We build steel toolboxes for trailers, with upright doors hinged along the bottom edge.
We need a key-locking T-handle cam latch that holds the top of the door shut and keeps the contents safe.

1. Volume is 100,000 sets a year, each with two keys. The aim is a factory cost of no more than 5 dollars a set.
2. It fits our present door hole: 22.5 mm round with four flats on a 20.2 mm square. Doors are 1 to 4 mm thick.
3. It catches behind the frame's lip, which starts 40 mm above the latch axis. The box's top wall is 58 mm above the axis.
4. With the door shut on its seal, the lip's rear face must lie 21 to 22 mm behind the door's outer face. A door pushed to by hand stops at 23 mm, and the latch must pull it in from there.
5. The handle opens and closes in a quarter turn, with a firm stop at each end, and stays where it is left.
6. Latched, it takes a 200 N pull on the door without bending.
7. Locked, the handle resists 10 N·m towards open.
8. The key comes out both locked and unlocked, and turns with 0.3 N·m or less. We need at least 50 different keys.
9. A 100 N pull on the lock's face must not draw the lock out.
10. Gloved fingers need 25 mm between door and handle bar. With the key out, nothing may stand more than 45 mm off the door, and the handle must turn within a 90 mm circle.
11. Nothing may reach more than 32 mm behind the door's outer face.
12. It lives in rain and road spray. No water may pass through the latch into the box, and water that enters the keyway must run out again.
13. The set weighs no more than 240 g with its keys.

## Design

**Keeping the hand's force away from the key**

The simplest latch lets the key turn the cam. At 10 N·m a key blade 6.5 × 2 mm would see about 10,000 / (0.27 × 6.5 × 2²) = 1,400 MPa, so the key cannot be in that path. The T-handle therefore turns the cam, and the key only blocks or frees the handle.

The wafers could block the handle themselves. Five brass wafers 0.8 mm thick, standing 1.5 mm into a groove 7.25 mm from the axis, would share 1,380 N over 6 mm². That is 230 MPa, above the yield of die-cast zinc at about 210 MPa. I give the job to a separate bolt, 6 × 6 mm, which slides across the handle's stem into a window in the fixed housing.

**Where 28 mm of lock can go**

The lock needs a bore 28.5 mm deep. Behind the door, with a 4 mm cam and 6.7 mm of washers and screw head, it would reach 39 mm against the 32 allowed. In front, the finger room already demands a long neck, so the lock goes inside that.

The neck is 22 mm in diameter and 21.5 mm long. The bar's underside stands 27.7 mm off the door and its crown 37.7 mm. The bar is 78 mm long and sweeps a 79 mm circle.

**Reaching the lip and pulling the door in**

The housing's barrel ends 17 mm behind the door's outer face, and the lip lies at 21 to 22 mm. A straight cam needs a barrel at least 21 mm long, which puts the screw head at 31.7 mm; the stem's 0.2 mm float would leave only 0.1 mm to the limit. I keep the short barrel and crank the cam 4.2 mm, so its crest sits at 21.2 mm.

A flat tongue at that height would hit the lip of a door standing at 23 mm. The corners of the tip are pressed about 2.5 mm lower, so they pass behind the lip and ride up onto the crest. The cam reaches 50 mm, and its flat crest ends at 45 mm, 5 mm past the lip's edge.

The cam is 4 mm S355 steel. Beside the stop lug, 8.5 mm from the axis, 12.6 mm of width is left: 200 × (45 − 8.5) / (12.6 × 4² / 6) = 218 MPa, against a yield of 355. At the edge of the square hole 10 mm is left: 200 × (45 − 4.1) / (10 × 4² / 6) = 307 MPa, without counting the washer 2 mm thick that backs the cam there.

**Turning, stopping and staying put**

A round lug, half-sheared from the cam, runs in a sector of the barrel's end and meets its two ends 90° apart. The stops need no extra piece.

A wave washer under the neck pulls the cam against the barrel. It is 2.06 mm high when free and gives 30 N at 1.2 mm, so at its fitted 1.4 mm it gives 30 × 0.66 / 0.86 = 23 N. With the stem's O-ring it provides the friction that holds the handle. It does not carry the door's pull: after 0.2 mm a step on the stem lands on the housing.

**A half turn that moves the bolt**

The plug has an off-centre pin in a cross slot of the bolt. An offset of 1.2 mm gives 2.4 mm of stroke in half a turn. Thrown, the bolt stands 1.6 mm into the housing; withdrawn, it lies wholly inside the stem. At both ends the pin is on dead centre, so a push on the bolt cannot turn the plug.

Under 10 N·m the bolt's side bears over about 1.5 × 6 mm, 7.5 mm from the axis. That is 1,330 N and 148 MPa on zinc. The stem's thinnest ring, at its O-ring groove, is 12.6 mm outside and 9 mm inside, and sees 34 MPa in torsion.

Half a turn also brings the wafers opposite a groove at each end, so the key can be drawn locked or unlocked.

**Enough different keys**

Each wafer has one of three window positions, 0.76 mm apart. I keep neighbouring cuts within one step, so that the key slides easily, and count from the uncut edge behind the first wafer. Four wafers then give 29 patterns, which is too few. Five give 70, including the uncut blank.

A sixth plate without a window, the retainer, springs into a ring groove and holds the plug in. A wall at the keyway's end shields it from a wire, except along the drain gutter. A 2 mm hole in the neck reaches it only with the right key turned halfway.

**Water**

One O-ring seals the door hole, one the stem and one the plug's tail, squeezed by 20 to 22.5%. The plug's ring sits in the 9 mm tail bore rather than the 13 mm main bore, where its drag torque would roughly double. Keyway water runs along flats on the plug to a 3 mm drain in the neck. The drain lies opposite the closed cam, so with the lip above the latch it points down.

**Casting what would cost too much to cut**

The cost aim rules out handles and housings cut from stainless bar. At 100,000 a year, zinc die casting gives the handle, with its neck and stem, in one piece. The housing, nut, plug and bolt are cast too. Handle, housing and nut are chromed; the plug is passivated and the bolt tumbled.

Casting asks for draft, and for 0.3 mm of stock where seals and running fits are turned. The plug's slots, spring pockets and inner keyway all open along one line, so die slides can form them.

The bar is cored from below to 1.3 mm walls. The two pockets remove about 5.2 cm³, or 35 g; a solid bar would take the set to 247 g.

The cam is stamped, then its ramps are pressed and it is zinc plated. Wafers and retainer are stamped from brass strip. Keys are blanked from brass, milled and nickel plated. The plug's face gets a pressed stainless cap against scraping keys. The wafer springs are coiled from stainless wire. The M5 screw, washers, O-rings and key ring are bought.

**Putting it together**

1. Roll the cap onto the plug, then add its O-ring, springs, wafers and retainer.
2. Put the wave washer and O-ring on the stem and slide it into the housing.
3. Pass the bolt through the barrel's window into the stem and hold it with a gauge.
4. Push the plug in, with a key in it to hold the wafers, until its pin enters the bolt and the retainer springs out.
5. Add the door's O-ring, nut, cam, washers and screw. Nut and cam come off again for fitting to the door. The keys go on their ring last.

**Check against the brief**

- Cost: not costed, so the 5 dollars aren't shown; castings, lathe work, plating and bought parts have to be priced before release. Casting, stamping and the one-piece handle serve it.
- Door hole and thickness: met; 20 mm flats, and the nut clamps 0.8 to 5 mm.
- Top wall: met, more than 7 mm clear as the tip's corners swing past.
- Door position: 21.2 mm unloaded and 21.4 mm after the float. Tilt may add about 0.3 mm, which leaves 0.3 mm for tolerances and the cam's bending; to be worked out with the seal's force, and tested. The pull-in from 23 mm is to be tested with the real seal.
- Quarter turn with stops: met, 90°. Staying put: to be tested.
- 200 N: met by calculation; cam 307 MPa at its square hole, against 355; stem below 90 MPa, against 210, at its waist, where 9,000 N·mm bends a 10.5 mm section round a 5 mm hole; M5 screw 200 × 51.5 / 6.5 = 1,585 N, or 112 MPa.
- 10 N·m: 148 MPa at the bolt; to be tested, above all in 1 mm sheet, where the hole's flats take the torque. Alone they would press on the housing with 10,000 / (4 × 4.5² / 2) = 250 MPa, above the zinc's 210, so the nut's clamping must take a share; its tightening torque has to be worked out first.
- Keys: removable at both ends, met; 69 cut patterns against 50, met. Key torque: to be tested.
- 100 N on the lock: the retainer sees 100 / (5 × 1.2) = 17 MPa in shear; the whole lock is to be tested.
- Finger room 27.7 mm (27.5 under load) against 25, height 37.7 mm against 45, circle 79 mm against 90: met.
- Depth behind the door: met, 27.7 mm, less than 29 under load, with 32 allowed.
- Sealing and draining: to be tested.
- Mass: met, 212 g of 240.

Some weak spots remain. The keyway has no shutter. The cap is held only by its rolled rim; the 100 N test must pull on it too, and if it opens, the plug must be cast narrower just under its head, where the rim now ends 0.1 mm from the collar, so that the rim can reach further in. Nothing keeps the wafers in a loose plug, so it needs care in assembly. The bar is hollow underneath, and the castings need several lathe set-ups. On a door with the lip beside or below the latch, the drain would not point down.

design.py (build123d, millimetres) builds the pieces and their assembly, and ends with product, the parts list, where each made piece names the folder of its shop programs. Its other words: bodies: what moves as one, the first standing still; joins: how the copies of a body hold; joints: a tree, each at 0 in the pose drawn; after: joints that move first; holds_by: the pair that keeps a setting, or hand, or load; loose: taken away before the rest moves; flexible: thin and springy; stops: copies that meet at the end of a range; loops: pins that close a linkage; followers: pushed along until they touch; springs: their two ends; order: each copy with the way it comes from, and how far; show: about six seconds of the product at work; stands: false if it is held, hung or bolted down; mounted: what a wall, door or bench holds; set: formed after fitting; slack: loose by nature, but captive; along: threaded on before the wire is fixed; part_of: the larger machine; in_place: wound, tied or threaded where it sits; carries: the load of its use; yearly: how many are made in a year; spec: the ratings, loads, sizes and flows of such a product; turn: leaves its place by turning; aside: pushed off its place meanwhile.

FILE: design.py
import math

from build123d import *


DRAFT, CORE_DRAFT = 1, 0.6  # on short or machined cast walls; on those that guide as cast
PLAY = 0.2  # between cast faces that slide, both sides together
STOCK = 0.3  # a side, on cast faces that are turned

# Housing and nut, for the standard quarter-turn cut-out: 22.5 round, with four flats on a square of 20.2
FLANGE_D, FLANGE_TOP_D, FLANGE_H, FLANGE_RIM = 32, 24, 6.5, 2
GLAND_D, GLAND_W, GLAND_DEPTH = 23.6, 3, 1.55  # under the flange, for the ring that seals the panel hole
THREAD_D, THREAD_PITCH = 22, 1.5
BARREL_D, THREAD_UNDER = THREAD_D - 0.1, 0.2  # crests and flanks are cut small for its plating and the nut's: 6g when plated
BARREL_L, BARREL_FLATS = 17, 20  # the flats key it in the door
NOSE_D, NOSE_L = 19.5, 4.5  # plain end of the barrel
RUN_OUT = 2  # the thread ends so far under the flange, and leaves full corners in the door
HOUSING_BORE = 15
SEAT_D, SEAT_DEPTH = 22.4, 1.7  # takes the wave washer and the end of the neck
LEAD_W, LEAD_L = 0.3, 0.8  # leads the stem's O-ring into the bore
SPIGOT_D, SPIGOT_H = 19, 5.5  # cast on the seat for the lathe to hold, and then turned away
SWING = 90  # of the handle, clockwise to open
NUT_AF, NUT_H, NUT_TURN, NUT_GAP = 27, 5, 50, 2
NUT_RECESS = RUN_OUT - 0.5  # passes over the run-out, so that the nut closes on thin sheet

# Handle; heights count from the neck's shoulder
BAR_L, BAR_W, BAR_END_W, BAR_H, BAR_END_H = 78, 23, 13, 10, 5
BAR_DRAFT, BAR_END_DRAFT, BAR_EDGE = 2, 10, 0.5
BAR_WALL, POCKET_AT, POCKET_L = 1.3, 7, 23.5  # cored from below, but for the tips, where the fingers press
NECK_D, NECK_L, NECK_SINK = 22, 21.5, 0.3
END_FLOAT = 0.2  # the stem sinks so far under the latch's load, and the wave washer takes no more
THRUST_D, THRUST_H = 17.4, SEAT_DEPTH - NECK_SINK - END_FLOAT  # this step then bears on the housing's seat
MOUTH_D, PLUG_SINK = 17, 0.8  # round the cap; the plug's face below the crown
PLUG_BORE, PLUG_BORE_L, TAIL_BORE = 13, 28.5, 9
DRAIN_D, DRAIN_AT = 3, 1.2  # in the neck's side, just over the bore's floor; it points down when the cam points up
POKE_D = 2  # drains the ring groove; with the key half turned, a pin through it frees the plug
FIT = 0.15  # between turned faces that run, with room for the plating
STEM_D, STEM_L = HOUSING_BORE - FIT, FLANGE_H - NECK_SINK + BARREL_L
WAIST_D, WAIST_AT, WAIST_L = 10.5, 15, 2.5  # holds grease for the stem's rear land
HEEL_D = 13  # the cam is clamped on it, and the cam's lug passes it
SQUARE, SQUARE_L = 8, 3.7  # standard 8 mm cam drive, shorter than the cam is thick
ORING_AT, ORING_GAP, ORING_GROOVE = 4, 1.2, 2  # the gap from root to bore squeezes the cord by a fifth
TAP_DEPTH, DRILL_DEPTH = 10, 11.5
CROWN = NECK_L + BAR_H
FACE = CROWN - PLUG_SINK

# Bolt, drawn thrown
BOLT_W, BOLT_H, BOLT_REACH, BOLT_BACK = 6, 6, 9.1, 4
CATCH_W, CATCH_H = BOLT_W + 3 * PLAY, BOLT_H + 4 * PLAY  # its window in the barrel takes it 2 degrees either side of the stop
BOLT_AT = 7.5  # its top below the neck
PIN_D, PIN_L, THROW = 4.5, 2.4, 1.2  # the plug's off-centre pin
STROKE = 2 * THROW

# Plug and cap; depths count from the plug's face
CAP_D, CAP_T, CAP_BEND = 16.2, 0.3, 0.6
CAP_LIP_D = 14.2  # rolled under the head
DISH_D, DISH_FLOOR_D, DISH_DEPTH = 6.5, 2.5, 1
HEAD_D, HEAD_H = CAP_D - 2 * CAP_T, 2.2
COLLAR_D, COLLAR_AT = 14, 3.2  # the plug bears on this
PLUG_D, PLUG_L = PLUG_BORE - PLAY, 24.5
RELIEF_AT, RELIEF_DEPTH = 5.5, 0.8  # two flats and a gutter lead water down to the drain
CHANNEL_END = 20.8  # the keyway ends at a wall, which hides the retainer
TAIL_D, TAIL_END = 5, FACE + BOLT_AT - 2 * PLAY
JOURNAL_D, JOURNAL_L = TAIL_BORE - FIT, 5  # backs the pin; the ring in its middle seals the keyway off
LUG_W, LUG_H, LUG_R = 3, 1.3, 7.8  # ends the key's turn
KEY_TURN = 180

# Wafers and their springs
CODE = (1, 2, 1, 0, 0)  # steps cut into the key, from its shoulder on
CODE_STEP, FIRST_WAFER, WAFER_PITCH = 0.76, 6, 2.5
WAFER_AT = [FIRST_WAFER + k * WAFER_PITCH for k in range(len(CODE))]
WAFER_R, WAFER_W, WAFER_T = 6.3, 5, 0.8
WAFER_OUT = 1.7  # how far its spring pushes a wafer off the middle
MOUTH_L = FIRST_WAFER - WAFER_T / 2
TAB_AT, TAB_W, TAB_TO, TAB_R = 1.6, 1.2, 4.6, 0.15  # a square shoulder, right across the spring and its pocket
RETAINER_AT, RETAINER_T, RING_GROOVE = 22.5, 1.2, 1.8
GROOVE_R, GROOVE_END = WAFER_R + WAFER_OUT, 17
GROOVE_RAMP = 2  # presses the retainer in on its way down
SPRING_D, SPRING_WIRE, SPRING_COILS, SPRING_FREE = 1.8, 0.2, 12, 8.5
SPRING_Y, POCKET_D, POCKET_FLOOR = 3.45, 2, -3.5
SPRING_L = TAB_AT + WAFER_OUT - POCKET_FLOOR
SLOTS = [(at, WAFER_T, (-1) ** k) for k, at in enumerate(WAFER_AT)] + [(RETAINER_AT, RETAINER_T, -1)]  # depth, thickness, the spring's side
POCKETS = [Location((POCKET_FLOOR, side * SPRING_Y, -at), (0, 90, 0)) for at, _, side in SLOTS]

# Cam
CAM_T, CAM_W, CAM_REACH, CAM_OFFSET, CAM_CLIP = 4, 20, 50, 4.2, 1.5
CAM_NECK_W, CAM_NECK_L = 13, 14  # the tongue widens from the axis, which leaves a waist at the round root
CAM_BEND_AT, CAM_BEND_R, CAM_BEND = 16, 7.5, 26
RAMP_L, RAMP_CREST, RAMP_ANGLE = 13.5, 1, 20  # the corners of the tip are pressed 2.5 down, and ride onto the frame
TIP_RAMP_L = 5  # the end of the crest falls with them
STOP_D, STOP_H, STOP_AT = 5, 2.4, 9.4  # the half-sheared stop lug is round
HEEL_L = STOP_H + 2 * PLAY  # room for the lug, beside the stem's heel and in the barrel's end

# Keys and ring
KEY_T, BOW_D, BOW_AT, EYE_D, EYE_AT = 2, 21, 15, 5, 20.2
SHOULDER_W, BLADE_W, BLADE_L = 8.8, 6.5, 20.5
TIP_AT, TIP_W, CUT_FLANK = 0.9, 0.8, 30
FLUTE_W, FLUTE_DEPTH, FLUTE_AT, FLUTE_PAST, FLUTE_R = 2, 0.7, 0.8, 1, 6  # the milled groove runs out past the shoulder
RING_D, RING_WIRE = 18, 0.7
KEYS_AT, KEYS_TILT = (50, -6), 1.5
LOWER_KEY_TURN, UPPER_KEY_TURN, UPPER_KEY_SHIFT = 10, -9, -0.6
SPARE_SWING = 50  # the spare key swings aside on the ring while the other is in use
RING_AT, RING_TURN, RING_LEAN = (50.9, -1.3), -12, 92

# Bought parts
SCREW_D, SCREW_L, SCREW_PITCH, SCREW_HEAD_AF, SCREW_HEAD_H = 5, 12, 0.8, 8, 3.5
LOCK_WASHER_ID, LOCK_WASHER_D, LOCK_WASHER_T = 5.1, 9.2, 1.2
WASHER_ID, WASHER_D, WASHER_T = 5.3, 15, 2  # backs the cam across its square hole
WAVE_ID, WAVE_D, WAVE_T, WAVE_H = 17.8, 21.6, 0.3, SEAT_DEPTH - NECK_SINK  # 2.06 high when free, 30 N at 1.2
ORING_ID, PLUG_RING_ID, ORING_CORD = 12, 6.5, 1.5  # on the stem and on the plug
DOOR_RING_ID, DOOR_RING_CORD = 23, 2

CAM_Z = SCREW_HEAD_H + LOCK_WASHER_T + WASHER_T
DOOR_Z = CAM_Z + CAM_T + BARREL_L
NECK_Z = DOOR_Z + FLANGE_H - NECK_SINK
FACE_Z = NECK_Z + FACE

UP = (Align.CENTER, Align.CENTER, Align.MIN)
DOWN = (Align.CENTER, Align.CENTER, Align.MAX)


def tan(degrees):
    return math.tan(math.radians(degrees))


def turned(*outline, mode=Mode.ADD):
    """Revolves an outline of (radius, z) about the z axis, in the part that is being built."""
    with BuildPart(mode=Mode.PRIVATE) as body:
        with BuildSketch(Plane.XZ):
            Polygon(*outline, align=None)
        revolve(axis=Axis.Z)
    add(body.part, mode=mode)


def arched_bar(wall=0):
    """The bar on its flat underside or, with a wall, the room inside it."""
    with BuildPart(mode=Mode.PRIVATE) as bar:
        for z in (0, BAR_H + 1):
            side, end = wall + z * tan(BAR_DRAFT), wall + z * tan(BAR_END_DRAFT)
            x, middle = BAR_L / 2 - end, BAR_W / 2 - side
            y = middle - (BAR_W - BAR_END_W) / 2 * (2 * x / BAR_L) ** 2
            with BuildSketch(Plane.XY.offset(NECK_L + z)):
                with BuildLine():
                    ThreePointArc((-x, -y), (0, -middle), (x, -y))
                    Line((x, -y), (x, y))
                    ThreePointArc((x, y), (0, middle), (-x, y))
                    Line((-x, y), (-x, -y))
                make_face()
        loft()
        with BuildSketch(Plane.XZ):
            with BuildLine():
                x, z = BAR_L / 2, NECK_L + BAR_END_H - wall
                ThreePointArc((-x, z), (0, CROWN - wall), (x, z))
                Polyline((x, z), (x, 0), (-x, 0), (-x, z))
            make_face()
        extrude(amount=BAR_W, both=True, mode=Mode.INTERSECT)
        fillet(bar.edges().filter_by(lambda edge: edge.center().Z > NECK_L + 0.1), BAR_EDGE)
    return bar.part


def tail_core():
    """The cast hole for the plug's tail, as deep as its pin swings."""
    r, length = TAIL_BORE / 2 - STOCK, CROWN + BOLT_AT + PIN_L
    return Pos(0, 0, CROWN - length) * Cone(r, r + length * tan(CORE_DRAFT), length, align=UP, mode=Mode.PRIVATE)


def drain_pins():
    """They form the drain and the poke hole, and shut off in the bore's core."""
    with BuildPart(mode=Mode.PRIVATE) as pins:
        for d, z in ((DRAIN_D, FACE - PLUG_BORE_L + DRAIN_AT), (POKE_D, FACE - RETAINER_AT)):
            with Locations(Location((0, TAIL_BORE / 2, z), (-90, 0, 0))):
                Cone(d / 2, d / 2 + NECK_D / 2 * tan(DRAFT), NECK_D / 2, align=UP)
    return pins.part


def handle_casting():
    bore_r, tail_r, stem_r, lean = PLUG_BORE / 2 - STOCK, TAIL_BORE / 2, STEM_D / 2 + STOCK, tan(DRAFT)
    seat, floor, end, heel = FACE - COLLAR_AT, FACE - PLUG_BORE_L, FACE - GROOVE_END, HEEL_L - STEM_L
    land = -WAIST_AT - WAIST_L
    with BuildPart() as pockets:
        add(arched_bar(BAR_WALL))
        with Locations((0, 0, NECK_L)):
            Cone(NECK_D / 2, NECK_D / 2 + BAR_H * tan(BAR_DRAFT), BAR_H, align=UP, mode=Mode.SUBTRACT)
        with BuildSketch(Plane.XY.offset(NECK_L)):
            with GridLocations(2 * POCKET_AT + POCKET_L, 0, 2, 1):
                Rectangle(POCKET_L, 2 * BAR_W)
        extrude(amount=BAR_H, taper=BAR_DRAFT, mode=Mode.INTERSECT)
    with BuildPart() as grooves:  # two, opposite, for the wafers' ends
        turned((0, end - GROOVE_RAMP), (bore_r, end - GROOVE_RAMP), (GROOVE_R, end), (GROOVE_R + (seat - end) * tan(CORE_DRAFT), seat), (0, seat))
        with BuildSketch(Plane.XY.offset(end - GROOVE_RAMP)):
            Rectangle(MOUTH_D, WAFER_W + PLAY)
        extrude(amount=CROWN, taper=-CORE_DRAFT, mode=Mode.INTERSECT)
    with BuildPart() as handle:
        add(arched_bar())
        add(pockets.part, mode=Mode.SUBTRACT)
        turned((0, NECK_L), (NECK_D / 2, NECK_L), (NECK_D / 2 - NECK_L * tan(CORE_DRAFT), 0),
               (THRUST_D / 2, 0), (THRUST_D / 2 - THRUST_H * lean, -THRUST_H), (stem_r - (heel + THRUST_H) * lean, -THRUST_H),
               (stem_r - (heel + WAIST_AT) * lean, -WAIST_AT), (WAIST_D / 2, -WAIST_AT - 0.3), (WAIST_D / 2, land + 0.3),
               (stem_r + (land - heel) * lean, land), (stem_r, heel), (HEEL_D / 2 + HEEL_L * lean, heel), (HEEL_D / 2, -STEM_L), (0, -STEM_L))
        with BuildSketch(Plane.XY.offset(-STEM_L)):
            RectangleRounded(SQUARE, SQUARE, 0.8)
        extrude(amount=-SQUARE_L, taper=CORE_DRAFT)
        turned((0, CROWN), (MOUTH_D / 2, CROWN), (MOUTH_D / 2 - (CROWN - seat) * lean, seat), (bore_r, seat),
               (bore_r - (seat - floor) * lean, floor), (tail_r + 0.6, floor), (tail_r - STOCK, floor - 1.8), (0, floor - 1.8),
               mode=Mode.SUBTRACT)  # with a lead-in for the plug's O-ring
        add([grooves.part, tail_core(), drain_pins()], mode=Mode.SUBTRACT)
        with BuildSketch(Plane.XY.offset(seat)):  # the plug's lug runs half a turn in this recess
            Circle(LUG_R + 2 * PLAY)
            split(bisect_by=Plane.YZ.offset(-LUG_W / 2))
        extrude(amount=-LUG_H - PLAY, taper=CORE_DRAFT, mode=Mode.SUBTRACT)
        with BuildSketch(Plane.XZ):  # window for the bolt
            with Locations((0, -BOLT_AT - BOLT_H / 2)):
                Rectangle(BOLT_W + PLAY, BOLT_H + PLAY)
        extrude(amount=STEM_D, both=True, taper=-CORE_DRAFT, mode=Mode.SUBTRACT)
        with Locations((0, 0, -STEM_L - SQUARE_L)):  # cored lead for the drill
            Cone(1.8, 1.6, TAP_DEPTH, align=UP, mode=Mode.SUBTRACT)
    return handle.part


def make_handle():
    r, core_r, end = STEM_D / 2, (SCREW_D - SCREW_PITCH) / 2, -STEM_L - SQUARE_L
    root, top, low = HOUSING_BORE / 2 - ORING_GAP, ORING_GROOVE / 2 - ORING_AT, -ORING_GROOVE / 2 - ORING_AT
    with BuildPart() as handle:
        add(handle_casting())
        turned((r, -THRUST_H), (r, top), (root, top), (root, low), (r, low), (r, -STEM_L), (NECK_D, -STEM_L), (NECK_D, -THRUST_H), mode=Mode.SUBTRACT)
        turned((0, end), (SCREW_D / 2, end), (SCREW_D / 2, end + TAP_DEPTH), (core_r, end + TAP_DEPTH), (core_r, end + DRILL_DEPTH),
               (0, end + DRILL_DEPTH + core_r * tan(20)), mode=Mode.SUBTRACT)
        with Locations((0, 0, FACE)):
            Cylinder(PLUG_BORE / 2, PLUG_BORE_L, align=DOWN, mode=Mode.SUBTRACT)
            Cylinder(TAIL_BORE / 2, TAIL_END + PIN_L / 2, align=DOWN, mode=Mode.SUBTRACT)
        with Locations((0, 0, FACE - RETAINER_AT)):  # the retainer runs round in this groove
            Cylinder(GROOVE_R, RING_GROOVE, mode=Mode.SUBTRACT)
    return handle.part


def catch_window():
    """Takes the bolt's tip. It goes through one flat of the barrel, between the threads and behind the seals."""
    with BuildPart(mode=Mode.PRIVATE) as window:
        with BuildSketch(Plane.XZ.offset(1.5 - HOUSING_BORE / 2)):
            with Locations((0, FLANGE_H - NECK_SINK - BOLT_AT - BOLT_H / 2)):
                RectangleRounded(CATCH_W, CATCH_H, 0.3)
        extrude(amount=-FLANGE_D, taper=-CORE_DRAFT)
    return window.part


def housing_casting():
    bore_r, barrel_r, nose_r, lean = HOUSING_BORE / 2 - STOCK, BARREL_D / 2 + STOCK, NOSE_D / 2, tan(DRAFT)
    top, seat, seat_r, nose = FLANGE_H + SPIGOT_H, FLANGE_H - SEAT_DEPTH + STOCK, SEAT_D / 2 - STOCK, NOSE_L - BARREL_L
    inner, outer = GLAND_D / 2, GLAND_D / 2 + GLAND_W
    with BuildPart() as barrel:
        turned((0, 0), (barrel_r - nose * lean, 0), (barrel_r, nose + 1 + STOCK), (nose_r, nose), (nose_r - NOSE_L * lean, -BARREL_L), (0, -BARREL_L))
        with BuildSketch():
            Rectangle(BARREL_FLATS, BARREL_FLATS)
        extrude(amount=-BARREL_L, taper=CORE_DRAFT, mode=Mode.INTERSECT)
    with BuildPart() as housing:
        turned((0, 0), (FLANGE_D / 2, 0), (FLANGE_D / 2 - FLANGE_RIM * lean, FLANGE_RIM), (FLANGE_TOP_D / 2, FLANGE_H), (0, FLANGE_H))
        fillet(housing.edges().filter_by(GeomType.CIRCLE).filter_by_position(Axis.Z, 1, FLANGE_H), 0.6)
        turned((inner, 0), (inner + 0.1, GLAND_DEPTH), (outer - 0.1, GLAND_DEPTH), (outer, 0), mode=Mode.SUBTRACT)
        add(barrel.part)
        turned((0, FLANGE_H), (seat_r + 0.05, FLANGE_H), (seat_r, seat), (bore_r, seat),
               (bore_r - BARREL_L * lean, 0), (bore_r, -BARREL_L), (0, -BARREL_L), mode=Mode.SUBTRACT)
        turned((bore_r, seat), (SPIGOT_D / 2, seat), (SPIGOT_D / 2 - (top - seat) * lean, top), (bore_r + STOCK, top))
        add(catch_window(), mode=Mode.SUBTRACT)
        with BuildSketch(Plane.XY.offset(-BARREL_L)):  # the cam's lug runs a quarter turn in this gap, and beds in its round ends
            with BuildLine():
                path = CenterArc((0, 0), STOP_AT, -90, -SWING)
            SlotArc(path, STOP_D)
        extrude(amount=HEEL_L, taper=CORE_DRAFT, mode=Mode.SUBTRACT)
    return housing.part


def make_housing():
    r, top, seat = HOUSING_BORE / 2, FLANGE_H + SPIGOT_H, FLANGE_H - SEAT_DEPTH
    with BuildPart() as housing:
        add(housing_casting())
        turned((0, top), (SEAT_D / 2, top), (SEAT_D / 2, seat), (r + LEAD_W, seat), (r, seat - LEAD_L),
               (r, -BARREL_L), (0, -BARREL_L), mode=Mode.SUBTRACT)
        turned((BARREL_D / 2, 0), (BARREL_D / 2, -BARREL_L), (FLANGE_D, -BARREL_L), (FLANGE_D, 0), mode=Mode.SUBTRACT)
    return housing.part


def make_nut(bore=THREAD_D):
    corner, mouth, face = NUT_AF / math.sqrt(3), THREAD_D / 2 + 0.2, NUT_H / 2
    lead, rim = (mouth - bore / 2) * tan(30), [(NUT_AF / 2 - 0.3, face), (corner + 0.3, face - 0.4)]
    with BuildPart() as nut:
        with BuildSketch():
            RegularPolygon(NUT_AF / 2, 6, major_radius=False)
        extrude(amount=face, both=True, taper=DRAFT)
        turned((bore / 2, face - NUT_RECESS - lead), (mouth, face - NUT_RECESS), (mouth + 0.1, face), *rim,
               *[(r, -z) for r, z in reversed(rim)], (mouth, -face), (bore / 2, lead - face), mode=Mode.INTERSECT)
    return nut.part


def keyway(length):
    """The key's section with play; the ward runs in the key's groove."""
    with BuildSketch(mode=Mode.PRIVATE) as section:
        RectangleRounded(length, KEY_T + PLAY, 0.3)
        with Locations((FLUTE_AT, FLUTE_DEPTH - KEY_T / 2 - PLAY / 2)):
            Rectangle(FLUTE_W - PLAY, KEY_T, align=(Align.CENTER, Align.MAX), mode=Mode.SUBTRACT)
    return section.sketch


def spring_pockets():
    reach = TAB_TO + PLAY - SPRING_Y
    with BuildPart(mode=Mode.PRIVATE) as pockets:
        with Locations(*POCKETS):
            Cone(POCKET_D / 2, POCKET_D / 2 + PLUG_D * tan(CORE_DRAFT), PLUG_D, align=UP)
        with BuildSketch(Plane.YZ.offset(TAB_AT - WAFER_OUT - 2 * PLAY)):  # the tab's tip runs in a groove of the pocket's wall
            for at, thick, side in SLOTS:
                with Locations((side * (SPRING_Y + reach / 2), -at)):
                    Rectangle(reach, thick + PLAY)
        extrude(amount=PLUG_D, taper=-CORE_DRAFT)
    return pockets.part


def keyway_mouth():
    """The dish, and the warded keyway as far as the first wafer."""
    with BuildPart(mode=Mode.PRIVATE) as mouth:
        with BuildSketch(Plane.XY.offset(-MOUTH_L)):
            add(keyway(BLADE_W + PLAY))
        extrude(amount=MOUTH_L, taper=-CORE_DRAFT)
        turned((0, 0), (0, -DISH_DEPTH), (DISH_FLOOR_D / 2, -DISH_DEPTH), (DISH_D / 2, 0))
    return mouth.part


def key_channel():
    """Behind the mouth the keyway is open to one side; the key's spine bears on its floor"""
    with BuildPart(mode=Mode.PRIVATE) as channel:
        with BuildSketch(Plane.YZ.offset((BLADE_W + PLAY) / 2)):
            with Locations((0, -(FIRST_WAFER + CHANNEL_END) / 2)):
                Rectangle(KEY_T + PLAY, CHANNEL_END - FIRST_WAFER)
        extrude(amount=-PLUG_D, taper=-CORE_DRAFT)
    return channel.part

def plug_casting():
    journal_r, journal = JOURNAL_D / 2 + STOCK, JOURNAL_L - TAIL_END
    with BuildPart() as plug:
        turned((0, 0), (HEAD_D / 2, 0), (HEAD_D / 2, -HEAD_H), (COLLAR_D / 2, -HEAD_H), (COLLAR_D / 2, -COLLAR_AT), (PLUG_D / 2, -COLLAR_AT),
               (PLUG_D / 2, 0.5 - PLUG_L), (PLUG_D / 2 - 0.5, -PLUG_L), (TAIL_D / 2 + 0.5, -PLUG_L - 0.2), (TAIL_D / 2, -PLUG_L - 0.7),
               (TAIL_D / 2, journal + 0.5), (journal_r, journal), (journal_r, -TAIL_END), (0, -TAIL_END - journal_r * tan(DRAFT)))
        fillet(plug.edges().filter_by(GeomType.CIRCLE).sort_by(SortBy.RADIUS)[-2:], CAP_BEND)
        with BuildSketch(Plane.XY.offset(-COLLAR_AT)):  # stop lug
            Circle(LUG_R)
            Rectangle(LUG_W, HEAD_D, align=(Align.CENTER, Align.MAX), mode=Mode.INTERSECT)
        extrude(amount=-LUG_H)
        with Locations((0, -THROW, -TAIL_END)):
            Cylinder(PIN_D / 2, PIN_L, align=DOWN)
        chamfer(plug.faces().sort_by(Axis.Z)[0].edges(), 0.4)
        with BuildSketch(Plane.YZ.offset(RELIEF_DEPTH - PLUG_D / 2)):  # gutter from the keyway, past its end wall
            with Locations((0, -RETAINER_AT)):
                Rectangle(KEY_T, 2 * WAFER_PITCH)
        extrude(amount=-PLUG_D / 2, taper=-DRAFT, mode=Mode.SUBTRACT)
        with BuildSketch(Plane.YZ):  # flats and cross slots
            with Locations((0, -RELIEF_AT)), GridLocations(PLUG_D, 0, 2, 1):
                Rectangle(2 * RELIEF_DEPTH, PLUG_L, align=(Align.CENTER, Align.MAX))
            for at, thick, _ in SLOTS:
                with Locations((0, -at)):
                    Rectangle(WAFER_W + PLAY, thick + PLAY)
        extrude(amount=PLUG_D, both=True, taper=-CORE_DRAFT, mode=Mode.SUBTRACT)
        add([spring_pockets(), keyway_mouth(), key_channel()], mode=Mode.SUBTRACT)
    return plug.part


def make_plug():
    r, root = JOURNAL_D / 2, TAIL_BORE / 2 - ORING_GAP
    top, low = (JOURNAL_L + ORING_GROOVE) / 2 - TAIL_END, (JOURNAL_L - ORING_GROOVE) / 2 - TAIL_END
    with BuildPart() as plug:
        add(plug_casting())
        turned((r, top + JOURNAL_L), (r, top), (root, top), (root, low), (r, low), (r, 0.3 - TAIL_END), (r - 0.3, -TAIL_END),
               (PLUG_D, -TAIL_END), (PLUG_D, top + JOURNAL_L), mode=Mode.SUBTRACT)
    return plug.part


def cap_shell(*rim):
    """The cap's sheet: dish, face and skirt, and then on through the points of its rim."""
    with BuildPart(mode=Mode.PRIVATE) as shell:
        with BuildSketch(Plane.XZ):
            with BuildLine():
                FilletPolyline((0, -DISH_DEPTH), (DISH_FLOOR_D / 2, -DISH_DEPTH), (DISH_D / 2, 0), (HEAD_D / 2, 0), *rim, radius=CAP_BEND)
                offset(amount=CAP_T, side=Side.LEFT)
            make_face()
        revolve(axis=Axis.Z)
    return shell.part


def make_cap(rim=((HEAD_D / 2, -HEAD_H), (CAP_LIP_D / 2, -HEAD_H))):
    with BuildPart() as cap:
        add(cap_shell(*rim))
        with BuildSketch():  # the key's shoulder passes it, and stops on the plug
            add(keyway(SHOULDER_W + 2 * PLAY))
        extrude(amount=HEAD_H, both=True, mode=Mode.SUBTRACT)
    return cap.part


def wafer_outline():
    with BuildSketch(mode=Mode.PRIVATE) as outline:
        Circle(WAFER_R)
        Rectangle(3 * WAFER_R, WAFER_W, mode=Mode.INTERSECT)
        with Locations((TAB_AT, 0)):
            Rectangle(TAB_W, TAB_TO, align=Align.MIN)
        fillet(outline.vertices().filter_by(lambda corner: abs(corner.X) > TAB_AT + 0.1), 0.4)
        fillet(outline.vertices().filter_by_position(Axis.X, TAB_AT - 0.1, TAB_AT + 0.1), TAB_R)
    return outline.sketch


def make_wafer(steps):
    """The window's near edge lies on the key's cut, and presses the spine onto the keyway's floor; its far edge always clears."""
    near, far = steps * CODE_STEP - BLADE_W / 2 + PLAY / 2, BLADE_W / 2 + WAFER_OUT + PLAY
    with BuildPart() as wafer:
        with BuildSketch():
            add(wafer_outline())
            with Locations(((near + far) / 2, 0)):
                RectangleRounded(far - near, KEY_T + 4 * PLAY, 0.4, mode=Mode.SUBTRACT)
        extrude(amount=WAFER_T / 2, both=True)
    return wafer.part


def make_retainer():
    with BuildPart() as retainer:
        with BuildSketch():
            add(wafer_outline())
        extrude(amount=RETAINER_T / 2, both=True)
    return retainer.part


def make_wafer_spring():
    return ring(SPRING_D - 2 * SPRING_WIRE, SPRING_D, SPRING_L)


def make_bolt():
    with BuildPart() as bolt:
        with BuildSketch(Plane.XY.offset(-BOLT_H)) as plan:
            Circle(BOLT_REACH)
            with Locations((0, -BOLT_BACK)):
                Rectangle(BOLT_W, THREAD_D, align=(Align.CENTER, Align.MIN), mode=Mode.INTERSECT)
            fillet(plan.vertices(), 0.3)
        extrude(amount=BOLT_H, taper=CORE_DRAFT)
        with BuildSketch(Plane.XY.offset(-PIN_L)):  # slot for the plug's pin
            with Locations((0, THROW)):
                Rectangle(2 * BOLT_W, PIN_D + PLAY)
        extrude(amount=PIN_L, taper=-DRAFT, mode=Mode.SUBTRACT)
    return bolt.part


def cam_outline(reach):
    x = CAM_W / 2
    half = [(CAM_NECK_W / 2, 0), (x, -CAM_NECK_L), (x, CAM_CLIP - reach), (x - CAM_CLIP, -reach)]
    with BuildSketch(mode=Mode.PRIVATE) as outline:
        Circle(CAM_W / 2)
        Polygon(*[(-u, v) for u, v in half], *reversed(half), align=None)
        fillet(outline.vertices().filter_by_position(Axis.Y, -reach, -1), CAM_T / 2)
    return outline.sketch


def cam_sheet():
    """The formed steel, wider than the cam: its crank, the ramps at the tip's corners and end, and the stop lug."""
    mid_r, low = CAM_BEND_R + CAM_T / 2, CAM_T / 2 - CAM_OFFSET
    knee = CAM_BEND_AT + mid_r * tan(CAM_BEND / 2)
    creases = [((RAMP_CREST / 2, -CAM_REACH), Vector((CAM_W - RAMP_CREST) / 2, RAMP_L)), ((0, TIP_RAMP_L - CAM_REACH), Vector(CAM_W, 0))]
    with BuildPart(mode=Mode.PRIVATE) as sheet:
        with BuildSketch(Plane.YZ):
            with BuildLine():
                FilletPolyline((CAM_W, CAM_T / 2), (-knee, CAM_T / 2), (-knee - CAM_OFFSET / tan(CAM_BEND), low), (-CAM_REACH - 3, low), radius=mid_r)
                offset(amount=CAM_T / 2)
            make_face()
        extrude(amount=CAM_W)
        for z, mode in ((0, Mode.ADD), (CAM_T, Mode.SUBTRACT)):
            for at, crease in creases:
                with BuildSketch(Plane((*at, z - CAM_OFFSET), x_dir=crease.cross(Vector(0, 0, 1)), z_dir=-crease)):
                    Polygon((0, 0), (RAMP_L, -RAMP_L * tan(RAMP_ANGLE)), (RAMP_L, 0), align=None)
                extrude(amount=crease.length + 4, both=True, mode=mode)
        split(bisect_by=Plane.YZ)
        mirror(about=Plane.YZ)
        with Locations((0, -STOP_AT, CAM_T)):
            Cylinder(STOP_D / 2, STOP_H, align=UP)
        with Locations((0, -STOP_AT, 0)):
            Cylinder(STOP_D / 2, STOP_H, align=UP, mode=Mode.SUBTRACT)
    return sheet.part


def cam_square():
    """Fits the standard 8 mm cam drive"""
    return RectangleRounded(SQUARE + PLAY, SQUARE + PLAY, 0.6, mode=Mode.PRIVATE)


def make_cam():
    with BuildPart() as cam:
        add(cam_sheet())
        with BuildSketch():
            add(cam_outline(CAM_REACH))
            add(cam_square(), mode=Mode.SUBTRACT)
        extrude(amount=CAM_W, both=True, mode=Mode.INTERSECT)
    return cam.part


def key_blank():
    """Shoulder at y = 0, tip toward -y, spine at +x."""
    x, neck, near, far = BLADE_W / 2, SHOULDER_W / 2, TIP_AT - TIP_W / 2, TIP_AT + TIP_W / 2
    with BuildSketch(mode=Mode.PRIVATE) as blank:
        with Locations((0, BOW_AT)):
            Circle(BOW_D / 2)
        Polygon((-neck, BOW_AT), (-neck, 0), (-x, 0), (-x, x + near - BLADE_L), (near, -BLADE_L), (far, -BLADE_L),
                (x, x - far - BLADE_L), (x, 0), (neck, 0), (neck, BOW_AT), align=None)
        fillet(blank.vertices().filter_by_position(Axis.Y, 1, BOW_AT / 2), 1.5)
    return blank.sketch


def bitting():
    """The cut stretch of the key's edge, from the shoulder toward the tip: a flat under each wafer."""
    cuts, flat = [(FIRST_WAFER - WAFER_PITCH, 0), *zip(WAFER_AT, CODE)], WAFER_PITCH - CODE_STEP / tan(CUT_FLANK)
    edge = [(steps * CODE_STEP - BLADE_W / 2, way * flat / 2 - at) for at, steps in cuts for way in (1, -1)]
    cut = [k for k, (x, _) in enumerate(edge) if x > -BLADE_W / 2]
    return edge[cut[0] - 1:cut[-1] + 2]


def make_key():
    with BuildPart() as key:
        with BuildSketch():
            add(key_blank())
            with Locations((0, EYE_AT)):
                Circle(EYE_D / 2, mode=Mode.SUBTRACT)
            Polygon(*reversed(bitting()), align=None, mode=Mode.SUBTRACT)
        extrude(amount=KEY_T)
        with BuildSketch(Plane.YZ.offset(FLUTE_AT)):
            z = KEY_T - FLUTE_DEPTH + FLUTE_R
            SlotCenterPoint((-BLADE_L, z), (FLUTE_PAST, z), 2 * FLUTE_R)
        extrude(amount=FLUTE_W / 2, both=True, mode=Mode.SUBTRACT)
    return key.part


def make_key_ring():
    with BuildPart() as coil:
        with BuildSketch(Plane.XZ):  # two turns side by side
            with Locations(*[((RING_D - RING_WIRE) / 2, side * 0.45 * RING_WIRE) for side in (1, -1)]):
                Circle(RING_WIRE / 2)
        revolve(axis=Axis.Z)
    return coil.part


def ring(bore, outside, height):
    with BuildPart(mode=Mode.PRIVATE) as body:
        Cylinder(outside / 2, height, align=UP)
        Hole(bore / 2)
    return body.part


def make_cam_screw():
    with BuildPart() as screw:
        with BuildSketch():
            RegularPolygon(SCREW_HEAD_AF / 2, 6, major_radius=False)
        extrude(amount=SCREW_HEAD_H)
        Cylinder(SCREW_D / 2, SCREW_L, align=DOWN)
        chamfer(screw.edges().sort_by(Axis.Z)[0], 0.6)
    return screw.part


def make_washer():
    return ring(WASHER_ID, WASHER_D, WASHER_T)


def make_lock_washer():
    with BuildPart() as washer:
        add(ring(LOCK_WASHER_ID, LOCK_WASHER_D, LOCK_WASHER_T))
        with Locations(Location((LOCK_WASHER_D / 2, 0, LOCK_WASHER_T / 2), (30, 0, 0))):  # the slanting split
            Box(LOCK_WASHER_D / 2, 0.3, 4 * LOCK_WASHER_T, mode=Mode.SUBTRACT)
    return washer.part


def make_wave_washer():
    wave, turns = (WAVE_H - WAVE_T) / 2, [math.radians(a) for a in range(0, 360, 10)]
    rims = [Edge.make_spline([(d / 2 * math.cos(a), d / 2 * math.sin(a), wave + wave * math.cos(3 * a)) for a in turns], periodic=True)
            for d in (WAVE_ID, WAVE_D)]
    with BuildPart() as washer:
        extrude(Face.make_surface_from_curves(*rims), amount=WAVE_T, dir=(0, 0, 1))
    return washer.part


def make_o_ring(bore=ORING_ID, cord=ORING_CORD):
    """Round as sold; its groove and the face opposite squeeze it."""
    with BuildPart() as seal:
        Torus((bore + cord) / 2, cord / 2)
    return seal.part


PLUG = Location((0, 0, FACE_Z), (0, 0, 180))  # locked
KEYS = Location((*KEYS_AT, (EYE_AT + BLADE_L) * tan(KEYS_TILT)), (KEYS_TILT, 0, 0))
LOWER_KEY = KEYS * Rot(0, 0, LOWER_KEY_TURN) * Pos(0, -EYE_AT)
UPPER_KEY = KEYS * Pos(UPPER_KEY_SHIFT, UPPER_KEY_SHIFT, KEY_T) * Rot(0, 0, UPPER_KEY_TURN) * Pos(0, -EYE_AT)
IN_SLOT = [PLUG * Location((WAFER_OUT, 0, -at), (90 - 90 * side, 0, 0)) for at, _, side in SLOTS]
IN_POCKET = [PLUG * pocket for pocket in POCKETS]

if __name__ == "__main__":
    key, spring, wafers = make_key(), make_wafer_spring(), [make_wafer(steps) for steps in range(3)]
    assembly = Compound(children=[
        Location((0, 0, DOOR_Z)) * make_housing(),  # Housing-1
        Location((0, 0, DOOR_Z - NUT_GAP - NUT_H / 2), (0, 0, NUT_TURN)) * make_nut(),  # Nut-1
        Location((0, 0, NECK_Z - WAVE_H)) * make_wave_washer(),  # Wave washer-1
        Location((0, 0, NECK_Z)) * make_handle(),  # Handle-1
        Location((0, 0, NECK_Z - ORING_AT)) * make_o_ring(),  # Stem O-ring-1
        Location((0, 0, FACE_Z - TAIL_END + JOURNAL_L / 2)) * make_o_ring(PLUG_RING_ID),  # Plug O-ring-1
        Location((0, 0, DOOR_Z + GLAND_DEPTH - DOOR_RING_CORD / 2)) * make_o_ring(DOOR_RING_ID, DOOR_RING_CORD),  # Door O-ring-1
        Location((0, 0, CAM_Z)) * make_cam(),  # Cam-1
        Location((0, 0, CAM_Z - WASHER_T)) * make_washer(),  # Washer-1
        Location((0, 0, SCREW_HEAD_H)) * make_lock_washer(),  # Lock washer-1
        Location((0, 0, SCREW_HEAD_H), (180, 0, 0)) * make_cam_screw(),  # Cam screw-1
        Location((0, 0, NECK_Z - BOLT_AT)) * make_bolt(),  # Bolt-1
        PLUG * make_plug(),  # Plug-1
        PLUG * make_cap(),  # Cap-1
        *[place * wafers[0] for place, steps in zip(IN_SLOT, CODE) if steps == 0],  # Wafer A
        *[place * wafers[1] for place, steps in zip(IN_SLOT, CODE) if steps == 1],  # Wafer B
        *[place * wafers[2] for place, steps in zip(IN_SLOT, CODE) if steps == 2],  # Wafer C
        IN_SLOT[-1] * make_retainer(),  # Retainer-1
        *[place * spring for place in IN_POCKET],  # Wafer spring
        UPPER_KEY * key,  # Key-1
        LOWER_KEY * key,  # Key-2
        Location((*RING_AT, RING_D / 2), (0, 0, RING_TURN)) * Rot(0, -RING_LEAN, 0) * make_key_ring(),  # Key ring-1
    ])


def key_way_in():
    move = Plane(PLUG * Rot(90, 0, 0) * Pos(0, 0, -KEY_T / 2) * UPPER_KEY.inverse())
    pairs = [(Vector(1, 0, 0), move.x_dir), (Vector(0, 1, 0), move.y_dir), (Vector(0, 0, 1), move.z_dir)]
    about = sum((a.cross(b) for a, b in pairs), Vector()).normalized()
    swing = math.degrees(math.acos((sum(a.dot(b) for a, b in pairs) - 1) / 2))
    lift = move.origin.dot(about) / about.Z
    across = (move.origin - Vector(0, 0, lift)) / 2
    return across + about.cross(across) / tan(swing / 2), about, swing, lift


KEY_PIVOT, KEY_ABOUT, KEY_SWING, KEY_HOME = key_way_in()
KEY_CLEAR = KEY_HOME + BLADE_L + 5
KEY_UP = {"key.turn": KEY_SWING, "spare key": SPARE_SWING}
KEY_IN = {"key.slide": KEY_HOME, **KEY_UP}
SLIDERS = {f"wafer {k + 1}": f"Wafer {'ABC'[steps]}-{CODE[:k + 1].count(steps)}" for k, steps in enumerate(CODE)} | {"retainer": "Retainer-1"}
SPRINGS = [f"Wafer spring-{k + 1}" for k in range(len(SLOTS))]
PIN_Z = NECK_Z - BOLT_AT - PIN_L / 2

product = {
    "name": "Key-locking T-handle cam latch",
    "yearly": 100000,
    "pieces": {
        "Housing": {"folder": "housing", "material": "zinc", "finish": "chrome",
                    "threads": [{"male": True, "d": THREAD_D, "pitch": THREAD_PITCH, "from": [0, 0, -RUN_OUT], "to": [0, 0, NOSE_L + 1 - BARREL_L]}]},
        "Nut": {"folder": "nut", "material": "zinc", "finish": "chrome",
                "threads": [{"male": False, "d": THREAD_D, "pitch": THREAD_PITCH, "from": [0, 0, -NUT_H / 2], "to": [0, 0, NUT_H / 2 - NUT_RECESS]}]},
        "Handle": {"folder": "handle", "material": "zinc", "finish": "chrome"},
        "Cam": {"folder": "cam", "material": "structural steel S355", "finish": "zinc steel"},
        "Bolt": {"folder": "bolt", "material": "zinc", "finish": "zinc"},
        "Plug": {"folder": "plug", "material": "zinc", "finish": "zinc"},
        "Cap": {"folder": "cap", "material": "stainless steel 304", "finish": "stainless steel", "set": True},
        "Wafer A": {"folder": "wafer_a", "material": "brass C260", "finish": "brass"},
        "Wafer B": {"folder": "wafer_b", "material": "brass C260", "finish": "brass"},
        "Wafer C": {"folder": "wafer_c", "material": "brass C260", "finish": "brass"},
        "Retainer": {"folder": "retainer", "material": "brass C260", "finish": "brass"},
        "Wafer spring": {"folder": "wafer_spring", "material": "stainless steel 304", "finish": "stainless steel"},
        "Key": {"folder": "key", "material": "brass C260", "finish": "nickel"},
        "Key ring": {"bought": f"two-turn wire key ring {RING_D}, wire {RING_WIRE}", "material": "spring steel, nickel plated", "finish": "nickel", "grams": 0.3},
        "Cam screw": {"bought": f"ISO4017 M{SCREW_D}x{SCREW_L}", "finish": "zinc steel"},
        "Lock washer": {"bought": "spring lock washer M5, DIN 127 B, 5.1 x 9.2 x 1.2", "material": "spring steel", "finish": "zinc steel", "grams": 0.36},
        "Washer": {"bought": "thick washer DIN 7349 M5, 5.3 x 15 x 2, 200 HV", "material": "steel", "finish": "zinc steel", "grams": 2.4},
        "Wave washer": {"bought": "wave spring washer for bearing 608, 21.6 x 17.8 x 0.3, 30 N", "material": "stainless spring steel 301",
                        "finish": "stainless steel", "grams": 0.28, "flexible": True},
        "Stem O-ring": {"bought": f"ORING {ORING_ID}x{ORING_CORD}", "material": "rubber NBR"},
        "Plug O-ring": {"bought": f"ORING {PLUG_RING_ID}x{ORING_CORD}", "material": "rubber NBR"},
        "Door O-ring": {"bought": f"ORING {DOOR_RING_ID}x{DOOR_RING_CORD}", "material": "rubber NBR"},  # the door squeezes it flush
    },
    "bodies": {
        "housing": ["Housing-1", "Nut-1", "Wave washer-1", "Door O-ring-1"],
        "handle": ["Handle-1", "Stem O-ring-1", "Cam-1", "Washer-1", "Lock washer-1", "Cam screw-1"],
        "plug": ["Plug-1", "Cap-1", "Plug O-ring-1", *SPRINGS],
        "bolt": ["Bolt-1"],
        **{name: [copy] for name, copy in SLIDERS.items()},
        "key": ["Key-1"],
        "spare key": ["Key-2", "Key ring-1"],
    },
    "joins": [
        ["Cap-1", "Plug-1", "crimp"],
        ["Key ring-1", "Key-2", "linked"],
        ["Door O-ring-1", "Housing-1", "press"],  # stretched 3% onto the wall of its groove until the door shuts it in
    ],
    "joints": [
        {"name": "handle", "type": "hinge", "on": "housing", "moves": "handle", "at": [0, 0, DOOR_Z], "axis": [0, 0, -1], "range": [0, SWING],
         "after": {**KEY_IN, "plug": KEY_TURN}, "holds_by": ["Wave washer-1", "Handle-1"]},
        {"name": "plug", "type": "hinge", "on": "handle", "moves": "plug", "at": [0, 0, FACE_Z - FIRST_WAFER], "axis": [0, 0, -1],
         "range": [0, KEY_TURN], "after": KEY_IN, "holds_by": ["Plug O-ring-1", "Handle-1"]},
        {"name": "bolt", "type": "slide", "on": "handle", "moves": "bolt", "at": [0, 0, PIN_Z], "axis": [0, -1, 0], "range": [0, STROKE]},
        *[{"name": name, "type": "slide", "on": "plug", "moves": name, "at": place.position, "axis": [1, 0, 0], "range": [0, 2 * WAFER_OUT]}
          for name, place in zip(SLIDERS, IN_SLOT)],
        {"name": "key", "type": "turn-slide", "on": "plug", "moves": "key", "at": KEY_PIVOT, "axis": [0, 0, 1], "about": KEY_ABOUT,
         "range": {"slide": [0, KEY_CLEAR], "turn": [0, KEY_SWING]}, "after": {"key.slide": KEY_CLEAR}, "loose": True},
        # Both keys hang loose on the ring, and swing every way
        {"name": "spare key", "type": "hinge", "on": "key", "moves": "spare key", "at": (UPPER_KEY * Pos(0, EYE_AT)).position,
         "axis": Plane(KEYS).z_dir, "slack": True},
    ],
    "loops": [{"between": ["bolt", "plug"], "type": "slot", "at": [0, THROW, PIN_Z], "axis": [0, 0, 1], "along": [1, 0, 0]}],
    "followers": [{"joint": name, "between": [copy, "Key-1"], "toward": -1} for name, copy in SLIDERS.items() if name != "retainer"],
    "stops": [
        *[{"joint": "handle", "at": at, "between": ["Cam-1", "Housing-1"]} for at in (0, SWING)],
        *[{"joint": "plug", "at": at, "between": ["Plug-1", "Handle-1"]} for at in (0, KEY_TURN)],
    ],
    "springs": [{"copy": copy, "from": ["plug", place.position], "to": [name, (place * Pos(0, 0, SPRING_L)).position]}
                for copy, name, place in zip(SPRINGS, SLIDERS, IN_POCKET)],

    "order": [
        {"put": ["Plug-1"]},
        {"put": ["Cap-1"], "from": [0, 0, 1], "travel": 10},
        {"put": ["Plug O-ring-1"], "from": [0, 0, -1], "travel": 10},
        {"put": SPRINGS, "from": [-1, 0, 0], "travel": 15},
        {"put": list(SLIDERS.values()), "from": [-1, 0, 0], "travel": 15},
        {"group": "latch", "steps": [
            {"put": ["Handle-1"]},
            {"put": ["Wave washer-1"], "from": [0, 0, -1], "travel": 35},
            {"put": ["Stem O-ring-1"], "from": [0, 0, -1], "travel": 30},
            {"put": ["Housing-1"], "from": [0, 0, -1], "travel": 35},
            {"put": ["Bolt-1"], "from": [0, 1, 0], "travel": 20}]},  # through the barrel's window, where a gauge holds it for the plug's pin
        # The plug is pushed into the handle, with a key in it that holds the wafers, until the retainer springs out
        {"put": ["@latch"], "from": [0, 0, -1], "travel": 50, "aside": {"Retainer-1": [WAFER_OUT, 0, 0]}},
        {"put": ["Door O-ring-1"], "from": [0, 0, -1], "travel": 25},
        {"put": ["Nut-1"], "from": [0, 0, -1], "travel": 25},
        {"put": ["Cam-1"], "from": [0, 0, -1], "travel": 10},
        {"put": ["Washer-1"], "from": [0, 0, -1], "travel": 10},
        {"put": ["Lock washer-1"], "from": [0, 0, -1], "travel": 10},
        {"put": ["Cam screw-1"], "from": [0, 0, -1], "travel": 20},
        {"put": ["Key-2"], "from": [0, 0, 1], "travel": 10},
        {"put": ["Key-1"], "from": [0, 0, 1], "travel": 10},
        {"put": ["Key ring-1"], "in_place": "threaded"},
    ],
    "show": [
        {"move": {"key.slide": KEY_CLEAR}, "seconds": 0.7},
        {"move": KEY_UP, "seconds": 0.7},
        {"move": {"key.slide": KEY_HOME}, "seconds": 1},
        {"move": {"plug": KEY_TURN}, "seconds": 1.2},
        {"move": {"handle": SWING}, "seconds": 1.3},
        {"move": {"handle": 0}, "seconds": 1.1},
    ],
    "carries": [{"on": ["Cam-1"], "newtons": 200}],  # the frame's push on the tongue when the door is pulled
    "spec": {
        "size": [None, None, NECK_Z + CROWN], "grams": 212, "mates": [["Housing-1", f"M{THREAD_D}x{THREAD_PITCH}"]],
        "work": [{"drive": "plug", "by": "finger", "out": "bolt", "travel": STROKE}],
        "loads": [{"on": "Cam-1", "newtons": 200, "way": [0, 0, -1], "at": [0, RAMP_L / 2 - CAM_REACH, CAM_Z + CAM_T - CAM_OFFSET]},
                  {"joint": "handle", "newton_metres": 10}, {"joint": "plug", "newton_metres": 0.3}],  # the handle forced while locked; the key
    },
    "stands": False,
    "mounted": ["Housing-1", "Nut-1"],  # they clamp a door 0.8 to 5 thick
    "part_of": "toolbox door",
}
